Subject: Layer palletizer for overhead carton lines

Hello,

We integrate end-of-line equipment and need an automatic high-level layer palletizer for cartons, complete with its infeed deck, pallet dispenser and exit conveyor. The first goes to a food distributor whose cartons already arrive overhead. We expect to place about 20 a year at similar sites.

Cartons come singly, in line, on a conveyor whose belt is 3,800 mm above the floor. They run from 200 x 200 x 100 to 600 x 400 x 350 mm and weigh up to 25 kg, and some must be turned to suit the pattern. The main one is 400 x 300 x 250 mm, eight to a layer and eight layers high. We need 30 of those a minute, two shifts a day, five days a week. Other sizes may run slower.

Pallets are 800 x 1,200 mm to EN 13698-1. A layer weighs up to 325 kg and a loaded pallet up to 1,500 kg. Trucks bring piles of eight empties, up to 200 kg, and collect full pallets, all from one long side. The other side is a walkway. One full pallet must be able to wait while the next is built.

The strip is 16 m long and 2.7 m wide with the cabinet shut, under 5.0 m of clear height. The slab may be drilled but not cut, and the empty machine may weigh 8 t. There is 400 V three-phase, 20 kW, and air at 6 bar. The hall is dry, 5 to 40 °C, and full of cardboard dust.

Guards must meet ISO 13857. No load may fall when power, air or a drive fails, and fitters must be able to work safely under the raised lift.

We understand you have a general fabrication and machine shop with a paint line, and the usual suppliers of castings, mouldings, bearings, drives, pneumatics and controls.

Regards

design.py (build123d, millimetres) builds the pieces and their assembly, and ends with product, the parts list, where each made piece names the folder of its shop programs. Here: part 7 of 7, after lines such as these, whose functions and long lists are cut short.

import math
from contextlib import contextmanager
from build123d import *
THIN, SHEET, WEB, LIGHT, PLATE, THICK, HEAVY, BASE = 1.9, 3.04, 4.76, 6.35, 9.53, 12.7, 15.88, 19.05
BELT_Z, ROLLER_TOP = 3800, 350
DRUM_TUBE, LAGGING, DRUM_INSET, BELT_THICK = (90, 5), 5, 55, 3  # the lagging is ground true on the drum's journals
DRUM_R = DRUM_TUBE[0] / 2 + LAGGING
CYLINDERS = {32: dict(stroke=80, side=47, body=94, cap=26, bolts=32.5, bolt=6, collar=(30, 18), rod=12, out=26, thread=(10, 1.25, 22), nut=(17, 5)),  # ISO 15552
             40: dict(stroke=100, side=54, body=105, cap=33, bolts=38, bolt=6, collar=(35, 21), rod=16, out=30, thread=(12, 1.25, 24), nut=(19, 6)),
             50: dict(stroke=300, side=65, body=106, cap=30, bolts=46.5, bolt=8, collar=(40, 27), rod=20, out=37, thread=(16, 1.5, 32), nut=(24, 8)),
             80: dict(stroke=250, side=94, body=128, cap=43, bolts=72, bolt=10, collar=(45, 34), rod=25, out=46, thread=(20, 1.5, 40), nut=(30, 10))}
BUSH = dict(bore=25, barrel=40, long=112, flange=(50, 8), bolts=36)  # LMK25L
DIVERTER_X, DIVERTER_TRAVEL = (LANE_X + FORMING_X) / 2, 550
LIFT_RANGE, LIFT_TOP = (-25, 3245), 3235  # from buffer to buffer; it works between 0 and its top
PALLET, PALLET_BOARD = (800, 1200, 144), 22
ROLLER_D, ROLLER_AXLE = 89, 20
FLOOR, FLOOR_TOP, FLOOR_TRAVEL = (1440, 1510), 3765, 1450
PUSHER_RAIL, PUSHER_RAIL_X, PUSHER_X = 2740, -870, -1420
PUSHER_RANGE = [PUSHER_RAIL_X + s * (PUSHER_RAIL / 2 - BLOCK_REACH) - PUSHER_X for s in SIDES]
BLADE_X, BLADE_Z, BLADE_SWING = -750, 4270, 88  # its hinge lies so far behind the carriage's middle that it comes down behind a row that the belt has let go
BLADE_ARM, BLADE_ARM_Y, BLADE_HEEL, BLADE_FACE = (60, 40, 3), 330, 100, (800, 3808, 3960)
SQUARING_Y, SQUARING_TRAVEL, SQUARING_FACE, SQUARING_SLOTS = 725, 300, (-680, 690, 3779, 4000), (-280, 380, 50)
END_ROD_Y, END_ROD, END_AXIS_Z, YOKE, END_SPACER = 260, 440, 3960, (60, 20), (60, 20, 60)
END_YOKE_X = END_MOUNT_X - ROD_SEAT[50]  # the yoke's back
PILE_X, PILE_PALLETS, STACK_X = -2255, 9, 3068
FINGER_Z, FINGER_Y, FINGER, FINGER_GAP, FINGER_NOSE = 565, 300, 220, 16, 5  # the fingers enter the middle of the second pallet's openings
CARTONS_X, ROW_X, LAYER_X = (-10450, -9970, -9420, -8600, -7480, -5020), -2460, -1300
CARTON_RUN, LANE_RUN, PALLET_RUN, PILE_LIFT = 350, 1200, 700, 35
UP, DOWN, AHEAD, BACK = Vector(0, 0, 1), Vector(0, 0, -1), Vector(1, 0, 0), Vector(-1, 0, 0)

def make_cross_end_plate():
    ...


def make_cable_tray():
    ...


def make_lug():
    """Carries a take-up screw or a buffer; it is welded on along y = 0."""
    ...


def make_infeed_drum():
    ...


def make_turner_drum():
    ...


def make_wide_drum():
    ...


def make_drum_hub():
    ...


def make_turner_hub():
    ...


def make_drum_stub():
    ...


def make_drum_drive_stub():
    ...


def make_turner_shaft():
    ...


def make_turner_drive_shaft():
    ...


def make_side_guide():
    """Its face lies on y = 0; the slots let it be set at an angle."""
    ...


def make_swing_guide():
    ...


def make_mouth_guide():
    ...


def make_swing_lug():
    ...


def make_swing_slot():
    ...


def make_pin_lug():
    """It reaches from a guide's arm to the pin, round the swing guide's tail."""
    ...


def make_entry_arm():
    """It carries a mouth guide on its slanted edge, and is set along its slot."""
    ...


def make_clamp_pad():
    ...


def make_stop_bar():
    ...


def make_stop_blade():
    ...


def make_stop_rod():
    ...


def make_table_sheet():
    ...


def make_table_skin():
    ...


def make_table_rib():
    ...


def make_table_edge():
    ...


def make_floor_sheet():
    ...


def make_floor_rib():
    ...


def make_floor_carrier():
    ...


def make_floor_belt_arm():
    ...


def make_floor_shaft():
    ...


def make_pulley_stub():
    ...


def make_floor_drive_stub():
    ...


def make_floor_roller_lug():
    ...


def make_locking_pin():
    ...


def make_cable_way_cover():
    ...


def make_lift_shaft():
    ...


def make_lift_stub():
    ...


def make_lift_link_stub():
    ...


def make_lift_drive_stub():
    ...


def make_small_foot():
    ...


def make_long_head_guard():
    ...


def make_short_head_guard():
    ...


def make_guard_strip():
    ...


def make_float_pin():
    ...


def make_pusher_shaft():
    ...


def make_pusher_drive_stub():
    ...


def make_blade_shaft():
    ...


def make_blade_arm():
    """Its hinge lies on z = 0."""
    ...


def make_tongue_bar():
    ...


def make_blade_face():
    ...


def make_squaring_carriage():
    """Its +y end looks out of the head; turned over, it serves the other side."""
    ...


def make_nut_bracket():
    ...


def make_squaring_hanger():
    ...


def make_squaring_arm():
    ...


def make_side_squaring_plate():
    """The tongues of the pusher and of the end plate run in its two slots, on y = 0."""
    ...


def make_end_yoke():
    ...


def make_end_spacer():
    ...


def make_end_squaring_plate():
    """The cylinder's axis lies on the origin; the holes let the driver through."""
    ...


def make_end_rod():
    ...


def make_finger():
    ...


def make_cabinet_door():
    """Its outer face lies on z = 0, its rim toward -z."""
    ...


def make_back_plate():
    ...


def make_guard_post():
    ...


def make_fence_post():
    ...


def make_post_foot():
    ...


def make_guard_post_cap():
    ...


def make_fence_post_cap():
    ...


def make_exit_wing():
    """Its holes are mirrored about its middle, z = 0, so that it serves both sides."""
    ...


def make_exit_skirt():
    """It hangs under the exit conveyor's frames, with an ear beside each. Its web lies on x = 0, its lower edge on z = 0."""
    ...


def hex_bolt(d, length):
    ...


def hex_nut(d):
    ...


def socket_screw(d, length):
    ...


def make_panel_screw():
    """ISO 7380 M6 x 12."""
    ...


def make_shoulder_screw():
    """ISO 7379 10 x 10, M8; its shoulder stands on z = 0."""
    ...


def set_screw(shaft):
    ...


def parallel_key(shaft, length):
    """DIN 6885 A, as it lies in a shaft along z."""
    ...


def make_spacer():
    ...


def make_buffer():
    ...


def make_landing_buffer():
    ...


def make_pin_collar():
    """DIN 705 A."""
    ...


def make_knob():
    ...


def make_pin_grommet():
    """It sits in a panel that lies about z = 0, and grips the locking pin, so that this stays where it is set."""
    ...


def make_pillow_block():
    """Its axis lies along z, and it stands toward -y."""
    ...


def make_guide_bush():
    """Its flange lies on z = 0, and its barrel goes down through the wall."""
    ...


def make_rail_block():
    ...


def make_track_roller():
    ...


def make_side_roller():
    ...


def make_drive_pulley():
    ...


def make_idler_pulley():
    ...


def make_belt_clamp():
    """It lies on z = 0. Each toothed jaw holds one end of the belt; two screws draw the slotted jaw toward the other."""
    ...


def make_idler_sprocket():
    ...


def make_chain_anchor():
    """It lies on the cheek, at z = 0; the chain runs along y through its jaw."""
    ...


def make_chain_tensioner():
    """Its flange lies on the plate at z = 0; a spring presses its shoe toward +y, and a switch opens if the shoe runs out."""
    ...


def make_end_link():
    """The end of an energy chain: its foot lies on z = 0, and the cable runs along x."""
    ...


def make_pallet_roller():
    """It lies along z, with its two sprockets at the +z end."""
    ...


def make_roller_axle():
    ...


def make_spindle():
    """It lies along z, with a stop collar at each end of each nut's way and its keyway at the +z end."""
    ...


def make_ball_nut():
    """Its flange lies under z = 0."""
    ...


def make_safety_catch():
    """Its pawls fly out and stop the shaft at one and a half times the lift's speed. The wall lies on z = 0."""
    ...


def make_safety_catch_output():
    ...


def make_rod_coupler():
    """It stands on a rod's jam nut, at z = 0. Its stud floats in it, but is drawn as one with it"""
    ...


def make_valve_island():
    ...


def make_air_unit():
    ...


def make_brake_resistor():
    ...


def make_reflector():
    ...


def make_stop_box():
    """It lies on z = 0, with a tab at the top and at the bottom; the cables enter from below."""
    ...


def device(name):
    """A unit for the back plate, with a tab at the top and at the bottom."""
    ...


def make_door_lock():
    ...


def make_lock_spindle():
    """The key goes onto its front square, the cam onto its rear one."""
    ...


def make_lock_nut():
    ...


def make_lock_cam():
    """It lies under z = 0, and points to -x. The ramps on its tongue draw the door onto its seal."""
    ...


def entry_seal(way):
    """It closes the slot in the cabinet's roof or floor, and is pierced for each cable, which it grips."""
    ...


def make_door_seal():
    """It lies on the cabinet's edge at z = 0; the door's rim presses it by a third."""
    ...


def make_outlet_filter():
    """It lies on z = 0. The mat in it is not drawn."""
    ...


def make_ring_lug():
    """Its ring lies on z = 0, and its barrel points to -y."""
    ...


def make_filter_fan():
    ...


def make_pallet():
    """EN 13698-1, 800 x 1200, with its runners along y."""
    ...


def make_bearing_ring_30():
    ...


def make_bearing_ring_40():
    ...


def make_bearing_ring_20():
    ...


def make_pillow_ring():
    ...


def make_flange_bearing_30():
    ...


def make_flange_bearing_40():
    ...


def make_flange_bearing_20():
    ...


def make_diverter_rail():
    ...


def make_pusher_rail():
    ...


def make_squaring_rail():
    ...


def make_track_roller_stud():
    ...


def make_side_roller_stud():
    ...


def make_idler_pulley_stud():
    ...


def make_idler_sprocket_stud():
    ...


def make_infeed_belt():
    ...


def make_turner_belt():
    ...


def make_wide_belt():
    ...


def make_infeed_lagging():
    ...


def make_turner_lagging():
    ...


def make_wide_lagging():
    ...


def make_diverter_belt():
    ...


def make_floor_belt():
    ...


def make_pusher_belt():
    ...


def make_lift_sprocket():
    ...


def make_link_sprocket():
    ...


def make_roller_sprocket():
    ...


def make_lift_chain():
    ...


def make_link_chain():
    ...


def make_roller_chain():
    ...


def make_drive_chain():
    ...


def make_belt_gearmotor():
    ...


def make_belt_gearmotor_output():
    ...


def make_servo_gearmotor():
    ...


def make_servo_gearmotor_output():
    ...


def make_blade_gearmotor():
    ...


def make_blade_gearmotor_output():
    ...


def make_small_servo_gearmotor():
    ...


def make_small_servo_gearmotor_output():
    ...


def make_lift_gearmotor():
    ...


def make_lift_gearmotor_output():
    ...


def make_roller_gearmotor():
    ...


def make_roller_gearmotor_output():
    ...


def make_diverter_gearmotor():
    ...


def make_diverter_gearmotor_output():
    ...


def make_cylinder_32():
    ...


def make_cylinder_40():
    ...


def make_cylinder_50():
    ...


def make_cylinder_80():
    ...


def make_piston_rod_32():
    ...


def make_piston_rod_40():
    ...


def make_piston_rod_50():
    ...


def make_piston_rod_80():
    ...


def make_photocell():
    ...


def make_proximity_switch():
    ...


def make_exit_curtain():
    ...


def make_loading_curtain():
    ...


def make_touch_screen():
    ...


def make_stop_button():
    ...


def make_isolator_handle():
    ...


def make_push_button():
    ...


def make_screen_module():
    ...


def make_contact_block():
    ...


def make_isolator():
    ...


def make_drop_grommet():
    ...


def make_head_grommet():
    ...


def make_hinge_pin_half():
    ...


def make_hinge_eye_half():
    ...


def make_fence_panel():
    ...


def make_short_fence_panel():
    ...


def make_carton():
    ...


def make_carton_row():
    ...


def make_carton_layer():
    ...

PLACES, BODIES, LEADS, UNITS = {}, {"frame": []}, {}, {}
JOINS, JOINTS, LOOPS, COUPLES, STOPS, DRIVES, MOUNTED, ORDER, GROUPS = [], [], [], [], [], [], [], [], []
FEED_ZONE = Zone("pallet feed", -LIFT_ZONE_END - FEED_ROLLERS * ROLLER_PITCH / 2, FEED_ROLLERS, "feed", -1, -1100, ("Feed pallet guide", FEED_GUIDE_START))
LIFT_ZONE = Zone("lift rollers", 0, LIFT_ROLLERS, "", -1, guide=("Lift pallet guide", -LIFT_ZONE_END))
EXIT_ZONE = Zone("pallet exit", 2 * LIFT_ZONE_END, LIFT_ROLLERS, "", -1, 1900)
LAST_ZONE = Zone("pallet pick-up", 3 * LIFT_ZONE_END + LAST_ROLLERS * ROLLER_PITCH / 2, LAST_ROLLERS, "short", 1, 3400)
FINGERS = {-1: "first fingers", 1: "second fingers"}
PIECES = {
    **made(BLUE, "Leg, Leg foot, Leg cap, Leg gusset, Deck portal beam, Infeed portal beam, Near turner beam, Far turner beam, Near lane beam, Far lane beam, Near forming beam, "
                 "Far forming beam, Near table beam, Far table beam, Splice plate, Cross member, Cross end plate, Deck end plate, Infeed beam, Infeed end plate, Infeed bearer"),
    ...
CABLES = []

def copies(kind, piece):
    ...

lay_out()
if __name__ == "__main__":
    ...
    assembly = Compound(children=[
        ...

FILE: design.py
        *copies("Swing guide", make_swing_guide()),  # Swing guide
        *copies("Mouth guide", make_mouth_guide()),  # Mouth guide
        *copies("Swing lug", make_swing_lug()),  # Swing lug
        *copies("Swing slot", make_swing_slot()),  # Swing slot
        *copies("Pin lug", make_pin_lug()),  # Pin lug
        *copies("Entry arm", make_entry_arm()),  # Entry arm
        *copies("Long head guard", make_long_head_guard()),  # Long head guard
        *copies("Short head guard", make_short_head_guard()),  # Short head guard
        *copies("Cabinet door", make_cabinet_door()),  # Cabinet door
        *copies("Squaring carriage", make_squaring_carriage()),  # Squaring carriage
        *copies("Nut bracket", make_nut_bracket()),  # Nut bracket
        *copies("Squaring hanger", make_squaring_hanger()),  # Squaring hanger
        *copies("Squaring arm", make_squaring_arm()),  # Squaring arm
        *copies("Side squaring plate", make_side_squaring_plate()),  # Side squaring plate
        *copies("End yoke", make_end_yoke()),  # End yoke
        *copies("End spacer", make_end_spacer()),  # End spacer
        *copies("End squaring plate", make_end_squaring_plate()),  # End squaring plate
        *copies("Tongue bar", make_tongue_bar()),  # Tongue bar
        *copies("Blade arm", make_blade_arm()),  # Blade arm
        *copies("Blade face", make_blade_face()),  # Blade face
        *copies("Blade shaft", make_blade_shaft()),  # Blade shaft
        *copies("Cable way cover", make_cable_way_cover()),  # Cable way cover
        *copies("Guard strip", make_guard_strip()),  # Guard strip
        *copies("Side guide", make_side_guide()),  # Side guide
        *copies("Fence post", make_fence_post()),  # Fence post
        *copies("Fence post cap", make_fence_post_cap()),  # Fence post cap
        *copies("Guard post", make_guard_post()),  # Guard post
        *copies("Post foot", make_post_foot()),  # Post foot
        *copies("Guard post cap", make_guard_post_cap()),  # Guard post cap
        *copies("Exit wing", make_exit_wing()),  # Exit wing
        *copies("Exit skirt", make_exit_skirt()),  # Exit skirt
        *copies("Cable tray", make_cable_tray()),  # Cable tray
        *copies("Back plate", make_back_plate()),  # Back plate
        *copies("Infeed drum", make_infeed_drum()),  # Infeed drum
        *copies("Turner drum", make_turner_drum()),  # Turner drum
        *copies("Wide drum", make_wide_drum()),  # Wide drum
        *copies("Drum hub", make_drum_hub()),  # Drum hub
        *copies("Turner hub", make_turner_hub()),  # Turner hub
        *copies("Floor shaft", make_floor_shaft()),  # Floor shaft
        *copies("Pusher shaft", make_pusher_shaft()),  # Pusher shaft
        *copies("Lift shaft", make_lift_shaft()),  # Lift shaft
        *copies("Drum stub", make_drum_stub()),  # Drum stub
        *copies("Drum drive stub", make_drum_drive_stub()),  # Drum drive stub
        *copies("Turner shaft", make_turner_shaft()),  # Turner shaft
        *copies("Turner drive shaft", make_turner_drive_shaft()),  # Turner drive shaft
        *copies("Pulley stub", make_pulley_stub()),  # Pulley stub
        *copies("Floor drive stub", make_floor_drive_stub()),  # Floor drive stub
        *copies("Pusher drive stub", make_pusher_drive_stub()),  # Pusher drive stub
        *copies("Lift stub", make_lift_stub()),  # Lift stub
        *copies("Lift link stub", make_lift_link_stub()),  # Lift link stub
        *copies("Lift drive stub", make_lift_drive_stub()),  # Lift drive stub
        *copies("Locking pin", make_locking_pin()),  # Locking pin
        *copies("Table sheet", make_table_sheet()),  # Table sheet
        *copies("Table skin", make_table_skin()),  # Table skin
        *copies("Table rib", make_table_rib()),  # Table rib
        *copies("Table edge", make_table_edge()),  # Table edge
        *copies("Floor sheet", make_floor_sheet()),  # Floor sheet
        *copies("Floor rib", make_floor_rib()),  # Floor rib
        *copies("Floor carrier", make_floor_carrier()),  # Floor carrier
        *copies("Floor belt arm", make_floor_belt_arm()),  # Floor belt arm
        *copies("Floor roller lug", make_floor_roller_lug()),  # Floor roller lug
        *copies("Stop bar", make_stop_bar()),  # Stop bar
        *copies("Stop blade", make_stop_blade()),  # Stop blade
        *copies("Stop rod", make_stop_rod()),  # Stop rod
        *copies("End rod", make_end_rod()),  # End rod
        *copies("Finger", make_finger()),  # Finger
        *copies("Float pin", make_float_pin()),  # Float pin
        *copies("Take-up lug", make_lug()),  # Take-up lug
        *copies("Diverter pad", make_clamp_pad()),  # Diverter pad
        *copies("Fence foot", make_small_foot()),  # Fence foot
        *copies("Arm seat", make_cross_end_plate()),  # Arm seat
        *copies("Bolt M8x16", hex_bolt(8, 16)),  # Bolt M8x16
        *copies("Bolt M8x20", hex_bolt(8, 20)),  # Bolt M8x20
        *copies("Bolt M8x25", hex_bolt(8, 25)),  # Bolt M8x25
        *copies("Bolt M10x25", hex_bolt(10, 25)),  # Bolt M10x25
        *copies("Bolt M10x35", hex_bolt(10, 35)),  # Bolt M10x35
        *copies("Bolt M10x75", hex_bolt(10, 75)),  # Bolt M10x75
        *copies("Bolt M12x20", hex_bolt(12, 20)),  # Bolt M12x20
        *copies("Bolt M12x25", hex_bolt(12, 25)),  # Bolt M12x25
        *copies("Bolt M12x30", hex_bolt(12, 30)),  # Bolt M12x30
        *copies("Bolt M14x30", hex_bolt(14, 30)),  # Bolt M14x30
        *copies("Bolt M14x35", hex_bolt(14, 35)),  # Bolt M14x35
        *copies("Bolt M16x30", hex_bolt(16, 30)),  # Bolt M16x30
        *copies("Bolt M16x50", hex_bolt(16, 50)),  # Bolt M16x50
        *copies("Socket screw M5x8", socket_screw(5, 8)),  # Socket screw M5x8
        *copies("Socket screw M5x16", socket_screw(5, 16)),  # Socket screw M5x16
        *copies("Socket screw M6x16", socket_screw(6, 16)),  # Socket screw M6x16
        *copies("Socket screw M6x20", socket_screw(6, 20)),  # Socket screw M6x20
        *copies("Socket screw M6x25", socket_screw(6, 25)),  # Socket screw M6x25
        *copies("Socket screw M6x30", socket_screw(6, 30)),  # Socket screw M6x30
        *copies("Socket screw M6x35", socket_screw(6, 35)),  # Socket screw M6x35
        *copies("Socket screw M8x20", socket_screw(8, 20)),  # Socket screw M8x20
        *copies("Socket screw M10x30", socket_screw(10, 30)),  # Socket screw M10x30
        *copies("Socket screw M12x40", socket_screw(12, 40)),  # Socket screw M12x40
        *copies("Nut M6", hex_nut(6)),  # Nut M6
        *copies("Nut M8", hex_nut(8)),  # Nut M8
        *copies("Nut M10", hex_nut(10)),  # Nut M10
        *copies("Nut M12", hex_nut(12)),  # Nut M12
        *copies("Nut M14", hex_nut(14)),  # Nut M14
        *copies("Set screw M6x5", set_screw(30)),  # Set screw M6x5
        *copies("Set screw M8x6", set_screw(40)),  # Set screw M8x6
        *copies("Set screw M10x10", set_screw(60)),  # Set screw M10x10
        *copies("Thread lock bolt M10x20", hex_bolt(10, 20)),  # Thread lock bolt M10x20
        *copies("Panel screw M6x12", make_panel_screw()),  # Panel screw M6x12
        *copies("Shoulder screw", make_shoulder_screw()),  # Shoulder screw
        *copies("Key 6x6x32", parallel_key(20, 32)),  # Key 6x6x32
        *copies("Key 8x7x40", parallel_key(30, 40)),  # Key 8x7x40
        *copies("Key 18x11x50", parallel_key(60, 50)),  # Key 18x11x50
        *copies("Key 18x11x63", parallel_key(60, 63)),  # Key 18x11x63
        *copies("Key 18x11x100", parallel_key(60, 100)),  # Key 18x11x100
        *copies("Key 18x11x160", parallel_key(60, 160)),  # Key 18x11x160
        *copies("Spacer", make_spacer()),  # Spacer
        *copies("Buffer", make_buffer()),  # Buffer
        *copies("Landing buffer", make_landing_buffer()),  # Landing buffer
        *copies("Pin collar", make_pin_collar()),  # Pin collar
        *copies("Knob", make_knob()),  # Knob
        *copies("Pin grommet", make_pin_grommet()),  # Pin grommet
        *copies("Flange bearing 30", make_flange_bearing_30()),  # Flange bearing 30
        *copies("Bearing ring 30", make_bearing_ring_30()),  # Bearing ring 30
        *copies("Flange bearing 40", make_flange_bearing_40()),  # Flange bearing 40
        *copies("Bearing ring 40", make_bearing_ring_40()),  # Bearing ring 40
        *copies("Flange bearing 20", make_flange_bearing_20()),  # Flange bearing 20
        *copies("Bearing ring 20", make_bearing_ring_20()),  # Bearing ring 20
        *copies("Pillow block", make_pillow_block()),  # Pillow block
        *copies("Pillow ring", make_pillow_ring()),  # Pillow ring
        *copies("Guide bush", make_guide_bush()),  # Guide bush
        *copies("Diverter rail", make_diverter_rail()),  # Diverter rail
        *copies("Pusher rail", make_pusher_rail()),  # Pusher rail
        *copies("Squaring rail", make_squaring_rail()),  # Squaring rail
        *copies("Rail block", make_rail_block()),  # Rail block
        *copies("Track roller stud", make_track_roller_stud()),  # Track roller stud
        *copies("Track roller", make_track_roller()),  # Track roller
        *copies("Side roller stud", make_side_roller_stud()),  # Side roller stud
        *copies("Side roller", make_side_roller()),  # Side roller
        *copies("Idler pulley stud", make_idler_pulley_stud()),  # Idler pulley stud
        *copies("Idler pulley", make_idler_pulley()),  # Idler pulley
        *copies("Idler sprocket stud", make_idler_sprocket_stud()),  # Idler sprocket stud
        *copies("Idler sprocket", make_idler_sprocket()),  # Idler sprocket
        *copies("Infeed belt", make_infeed_belt()),  # Infeed belt
        *copies("Turner belt", make_turner_belt()),  # Turner belt
        *copies("Wide belt", make_wide_belt()),  # Wide belt
        *copies("Infeed lagging", make_infeed_lagging()),  # Infeed lagging
        *copies("Turner lagging", make_turner_lagging()),  # Turner lagging
        *copies("Wide lagging", make_wide_lagging()),  # Wide lagging
        *copies("Diverter belt", make_diverter_belt()),  # Diverter belt
        *copies("Floor belt", make_floor_belt()),  # Floor belt
        *copies("Pusher belt", make_pusher_belt()),  # Pusher belt
        *copies("Drive pulley", make_drive_pulley()),  # Drive pulley
        *copies("Belt clamp", make_belt_clamp()),  # Belt clamp
        *copies("Lift sprocket", make_lift_sprocket()),  # Lift sprocket
        *copies("Link sprocket", make_link_sprocket()),  # Link sprocket

        *copies("Chain tensioner", make_chain_tensioner()),  # Chain tensioner
        *copies("End link", make_end_link()),  # End link
        *copies("Roller sprocket", make_roller_sprocket()),  # Roller sprocket
        *copies("Lift chain", make_lift_chain()),  # Lift chain
        *copies("Link chain", make_link_chain()),  # Link chain
        *copies("Roller chain", make_roller_chain()),  # Roller chain
        *copies("Drive chain", make_drive_chain()),  # Drive chain
        *copies("Chain anchor", make_chain_anchor()),  # Chain anchor
        *copies("Pallet roller", make_pallet_roller()),  # Pallet roller
        *copies("Roller axle", make_roller_axle()),  # Roller axle
        *copies("Spindle", make_spindle()),  # Spindle
        *copies("Ball nut", make_ball_nut()),  # Ball nut
        *copies("Belt gearmotor", make_belt_gearmotor()),  # Belt gearmotor
        *copies("Belt gearmotor output", make_belt_gearmotor_output()),  # Belt gearmotor output
        *copies("Servo gearmotor", make_servo_gearmotor()),  # Servo gearmotor
        *copies("Servo gearmotor output", make_servo_gearmotor_output()),  # Servo gearmotor output
        *copies("Blade gearmotor", make_blade_gearmotor()),  # Blade gearmotor
        *copies("Blade gearmotor output", make_blade_gearmotor_output()),  # Blade gearmotor output
        *copies("Small servo gearmotor", make_small_servo_gearmotor()),  # Small servo gearmotor
        *copies("Small servo gearmotor output", make_small_servo_gearmotor_output()),  # Small servo gearmotor output
        *copies("Lift gearmotor", make_lift_gearmotor()),  # Lift gearmotor
        *copies("Lift gearmotor output", make_lift_gearmotor_output()),  # Lift gearmotor output
        *copies("Safety catch", make_safety_catch()),  # Safety catch
        *copies("Safety catch output", make_safety_catch_output()),  # Safety catch output
        *copies("Roller gearmotor", make_roller_gearmotor()),  # Roller gearmotor
        *copies("Roller gearmotor output", make_roller_gearmotor_output()),  # Roller gearmotor output
        *copies("Diverter gearmotor", make_diverter_gearmotor()),  # Diverter gearmotor
        *copies("Diverter gearmotor output", make_diverter_gearmotor_output()),  # Diverter gearmotor output
        *copies("Cylinder 32", make_cylinder_32()),  # Cylinder 32
        *copies("Piston rod 32", make_piston_rod_32()),  # Piston rod 32
        *copies("Cylinder 40", make_cylinder_40()),  # Cylinder 40
        *copies("Piston rod 40", make_piston_rod_40()),  # Piston rod 40
        *copies("Cylinder 50", make_cylinder_50()),  # Cylinder 50
        *copies("Piston rod 50", make_piston_rod_50()),  # Piston rod 50
        *copies("Cylinder 80", make_cylinder_80()),  # Cylinder 80
        *copies("Piston rod 80", make_piston_rod_80()),  # Piston rod 80
        *copies("Rod coupler", make_rod_coupler()),  # Rod coupler
        *copies("Valve island", make_valve_island()),  # Valve island
        *copies("Air unit", make_air_unit()),  # Air unit
        *copies("Brake resistor", make_brake_resistor()),  # Brake resistor
        *copies("Photocell", make_photocell()),  # Photocell
        *copies("Proximity switch", make_proximity_switch()),  # Proximity switch
        *copies("Final limit switch", make_proximity_switch()),  # Final limit switch
        *copies("Muting sensor", make_photocell()),  # Muting sensor
        *copies("Pin switch", make_photocell()),  # Pin switch
        *copies("Reflector", make_reflector()),  # Reflector
        *copies("Light curtain sender", make_exit_curtain()),  # Light curtain sender
        *copies("Light curtain receiver", make_exit_curtain()),  # Light curtain receiver
        *copies("Long curtain sender", make_loading_curtain()),  # Long curtain sender
        *copies("Long curtain receiver", make_loading_curtain()),  # Long curtain receiver
        *copies("Stop box", make_stop_box()),  # Stop box
        *copies("Inverter", device("Inverter")),  # Inverter
        *copies("Servo drive", device("Servo drive")),  # Servo drive
        *copies("Lift inverter", device("Lift inverter")),  # Lift inverter
        *copies("Controller", device("Controller")),  # Controller
        *copies("Safety controller", device("Safety controller")),  # Safety controller
        *copies("Brake relay", device("Brake relay")),  # Brake relay
        *copies("Router", device("Router")),  # Router
        *copies("Power supply", device("Power supply")),  # Power supply
        *copies("Contactor", device("Contactor")),  # Contactor
        *copies("Breaker block", device("Breaker block")),  # Breaker block
        *copies("Mains filter", device("Mains filter")),  # Mains filter
        *copies("Terminal block", device("Terminal block")),  # Terminal block
        *copies("Touch screen", make_touch_screen()),  # Touch screen
        *copies("Screen module", make_screen_module()),  # Screen module
        *copies("Stop button", make_stop_button()),  # Stop button
        *copies("Push button", make_push_button()),  # Push button
        *copies("Contact block", make_contact_block()),  # Contact block
        *copies("Isolator handle", make_isolator_handle()),  # Isolator handle
        *copies("Isolator", make_isolator()),  # Isolator
        *copies("Door lock", make_door_lock()),  # Door lock
        *copies("Lock spindle", make_lock_spindle()),  # Lock spindle
        *copies("Lock nut", make_lock_nut()),  # Lock nut
        *copies("Lock cam", make_lock_cam()),  # Lock cam
        *copies("Ring lug", make_ring_lug()),  # Ring lug
        *copies("Roof entry seal", entry_seal(UP)),  # Roof entry seal
        *copies("Floor entry seal", entry_seal(DOWN)),  # Floor entry seal
        *copies("Drop grommet", make_drop_grommet()),  # Drop grommet
        *copies("Head grommet", make_head_grommet()),  # Head grommet
        *copies("Filter fan", make_filter_fan()),  # Filter fan
        *copies("Outlet filter", make_outlet_filter()),  # Outlet filter
        *copies("Door seal", make_door_seal()),  # Door seal
        *copies("Hinge pin half", make_hinge_pin_half()),  # Hinge pin half
        *copies("Hinge eye half", make_hinge_eye_half()),  # Hinge eye half
        *copies("Fence panel", make_fence_panel()),  # Fence panel
        *copies("Short fence panel", make_short_fence_panel()),  # Short fence panel
        *copies("Pallet", make_pallet()),  # Pallet
        *copies("New pallet", make_pallet()),  # New pallet
        *copies("Carton", make_carton()),  # Carton
        *copies("Carton row", make_carton_row()),  # Carton row
        *copies("Carton layer", make_carton_layer()),  # Carton layer
    ])

    roller_turn = math.degrees(PALLET_RUN / (ROLLER_D / 2))
    belts = {**dict.fromkeys(("metering belt", "gapping belt", "near turner belt", "far turner belt"), CARTON_RUN), "lane belt": LANE_RUN, "forming belt": LANE_RUN}
    drum_turns = {name: math.degrees(run / (DRUM_R + BELT_THICK)) for name, run in belts.items()}
    carton_runs = {f"carton {k + 1}": LANE_RUN if x == CARTONS_X[-1] else CARTON_RUN for k, x in enumerate(CARTONS_X)}
    to_the_layer = LAYER_X - PALLET[0] / 2 - (PUSHER_X + BLADE_X + BLADE_ARM[0] / 2 + WEB)
    end_to_the_layer = END_YOKE_X - YOKE[1] - END_SPACER[1] - WEB - PALLET[0] / 2
    to_the_deck = ROLLER_TOP + 2 * PALLET[2] - PALLET_BOARD - FINGER_Z - BUSH["bore"] / 2
    product = {
        "name": "Layer palletizer with conveyors", "yearly": 20, "pieces": PIECES,
        "bodies": BODIES, "joins": JOINS, "joints": JOINTS, "loops": LOOPS, "stops": STOPS, "couples": COUPLES, "drives": DRIVES, "order": ORDER,
        "tools": [{"on": LIFT_ZONE.frames[0], "at": [0, 0, ROLLER_TOP], "payload_kg": 1500}, {"on": "Floor sheet-1", "at": [0, 0, FLOOR_TOP], "payload_kg": 325},
                  {"on": "Fork lift plate-1", "at": [PILE_X, 0, FINGER_Z], "payload_kg": 200}],
        "carries": [{"on": LIFT_ZONE.frames, "newtons": 14700}, {"on": ["Floor sheet-1"], "newtons": 3200}],
        # Supply: 400 V, three phases, 40 A, by the mains cable to the terminals, the main switch, the main breaker, the filter and two safety contactors in series.
        # From there two 16 A branches feed the servo drives and the small inverters, and one of 20 A the lift inverter.
        # Earth goes from the terminals' bar to the cabinet, the door and the tower.
        # 24 V, 20 A from the power supply, which has its own breaker ahead of the contactors: controller, safety controller, router, touch screen, fan, valve islands, sensors and coils.
        # Each motor has one hybrid cable (power, earth, brake, encoder) to its own drive, whose brake output and encoder input it uses; the drives hang on the controller's bus:
        #   inverters 1 to 4, 3.4 A: forming, lane, gapping and metering belts (2.6 A); 5 to 8: pallet feed, exit, pick-up and lift rollers (1.5 A)
        #   servo drives 1 to 7, 5.5 A, 16 A peak: diverter, two turner belts, blade, pusher, side plates and floor (4.8 A, 14 A peak at most)
        #   lift inverter, 16 A: lift (14.5 A), with the brake resistor on the end tie
        #; the valve islands hang on its bus, and the cylinders' end switches and the fork's switch on the islands' inputs.
        # The leads of the lift rollers and of the blade run in energy chains. The cable ties are left out
        # The safety controller takes, through the terminals' second tier: six stop buttons (door, three posts, two on the deck), both light curtains, two muting sensors,
        # the lift's two final limit switches, the switches of its two locking pins, and the contacts of its safety catch and its chain tensioner.
        # It cuts all sixteen drives by safe torque off, which also drops their brake outputs, opens the lift's brake line in the brake relay, drops both contactors, and opens the dump valve.
        # The exit's curtain is muted only while the exit rollers run and a pallet breaks both crossed beams, and for ten seconds at most.
        # Air: 6 bar from the service unit to both valve islands, and from these two hoses to each cylinder. Check fittings in the cylinders' ports hold the fork when the air is dumped or a hose bursts.
        "cables": CABLES,
        "stands": False, "mounted": MOUNTED,  # every foot is anchored to the floor; the anchors and shims are left out
        "show": [
            # The lift takes the empty pallet up, while the fingers take hold and the fork lifts the pile.
            {"move": {"lift": LIFT_TOP / 3, "pallet exit": roller_turn, **dict.fromkeys(FINGERS.values(), CYLINDERS[40]["stroke"])}, "seconds": 0.7},
            {"move": {"lift": LIFT_TOP * 2 / 3, "row stop": CYLINDERS[32]["stroke"], **dict.fromkeys(FINGERS.values(), 0)}, "seconds": 0.7},
            {"move": {"lift": LIFT_TOP, "pusher": to_the_layer, "fork": to_the_deck + PILE_LIFT, "pile": PILE_LIFT}, "seconds": 0.7},
            # The pusher sweeps the layer onto the floor; the belts bring cartons, and the next pallet leaves the dispenser.
            {"move": {"pusher": to_the_layer - LAYER_X, "layer": -LAYER_X, **drum_turns, **carton_runs, "pallet feed": roller_turn, "lowest pallet": PALLET_RUN}, "seconds": 1.5},
            # The plates square the layer, and the floor withdraws from under it, while the diverter swings from lane to lane.
            {"move": {"side plates": SQUARING_Y - PALLET[1] / 2, "end plate": end_to_the_layer, "diverter": DIVERTER_TRAVEL}, "seconds": 0.6},
            {"move": {"floor": -FLOOR_TRAVEL, "diverter": -DIVERTER_TRAVEL}, "seconds": 1},
            # All goes back for the next layer.
            {"move": {"side plates": 0, "end plate": 0, "pusher": to_the_layer, "row stop": 0, "diverter": 0}, "seconds": 0.7},
            {"move": {"blade": BLADE_SWING, "pusher": PUSHER_RANGE[0]}, "seconds": 1}],
        "spec": {"grams": 6400000, "volts": 400, "watts": 20000}}
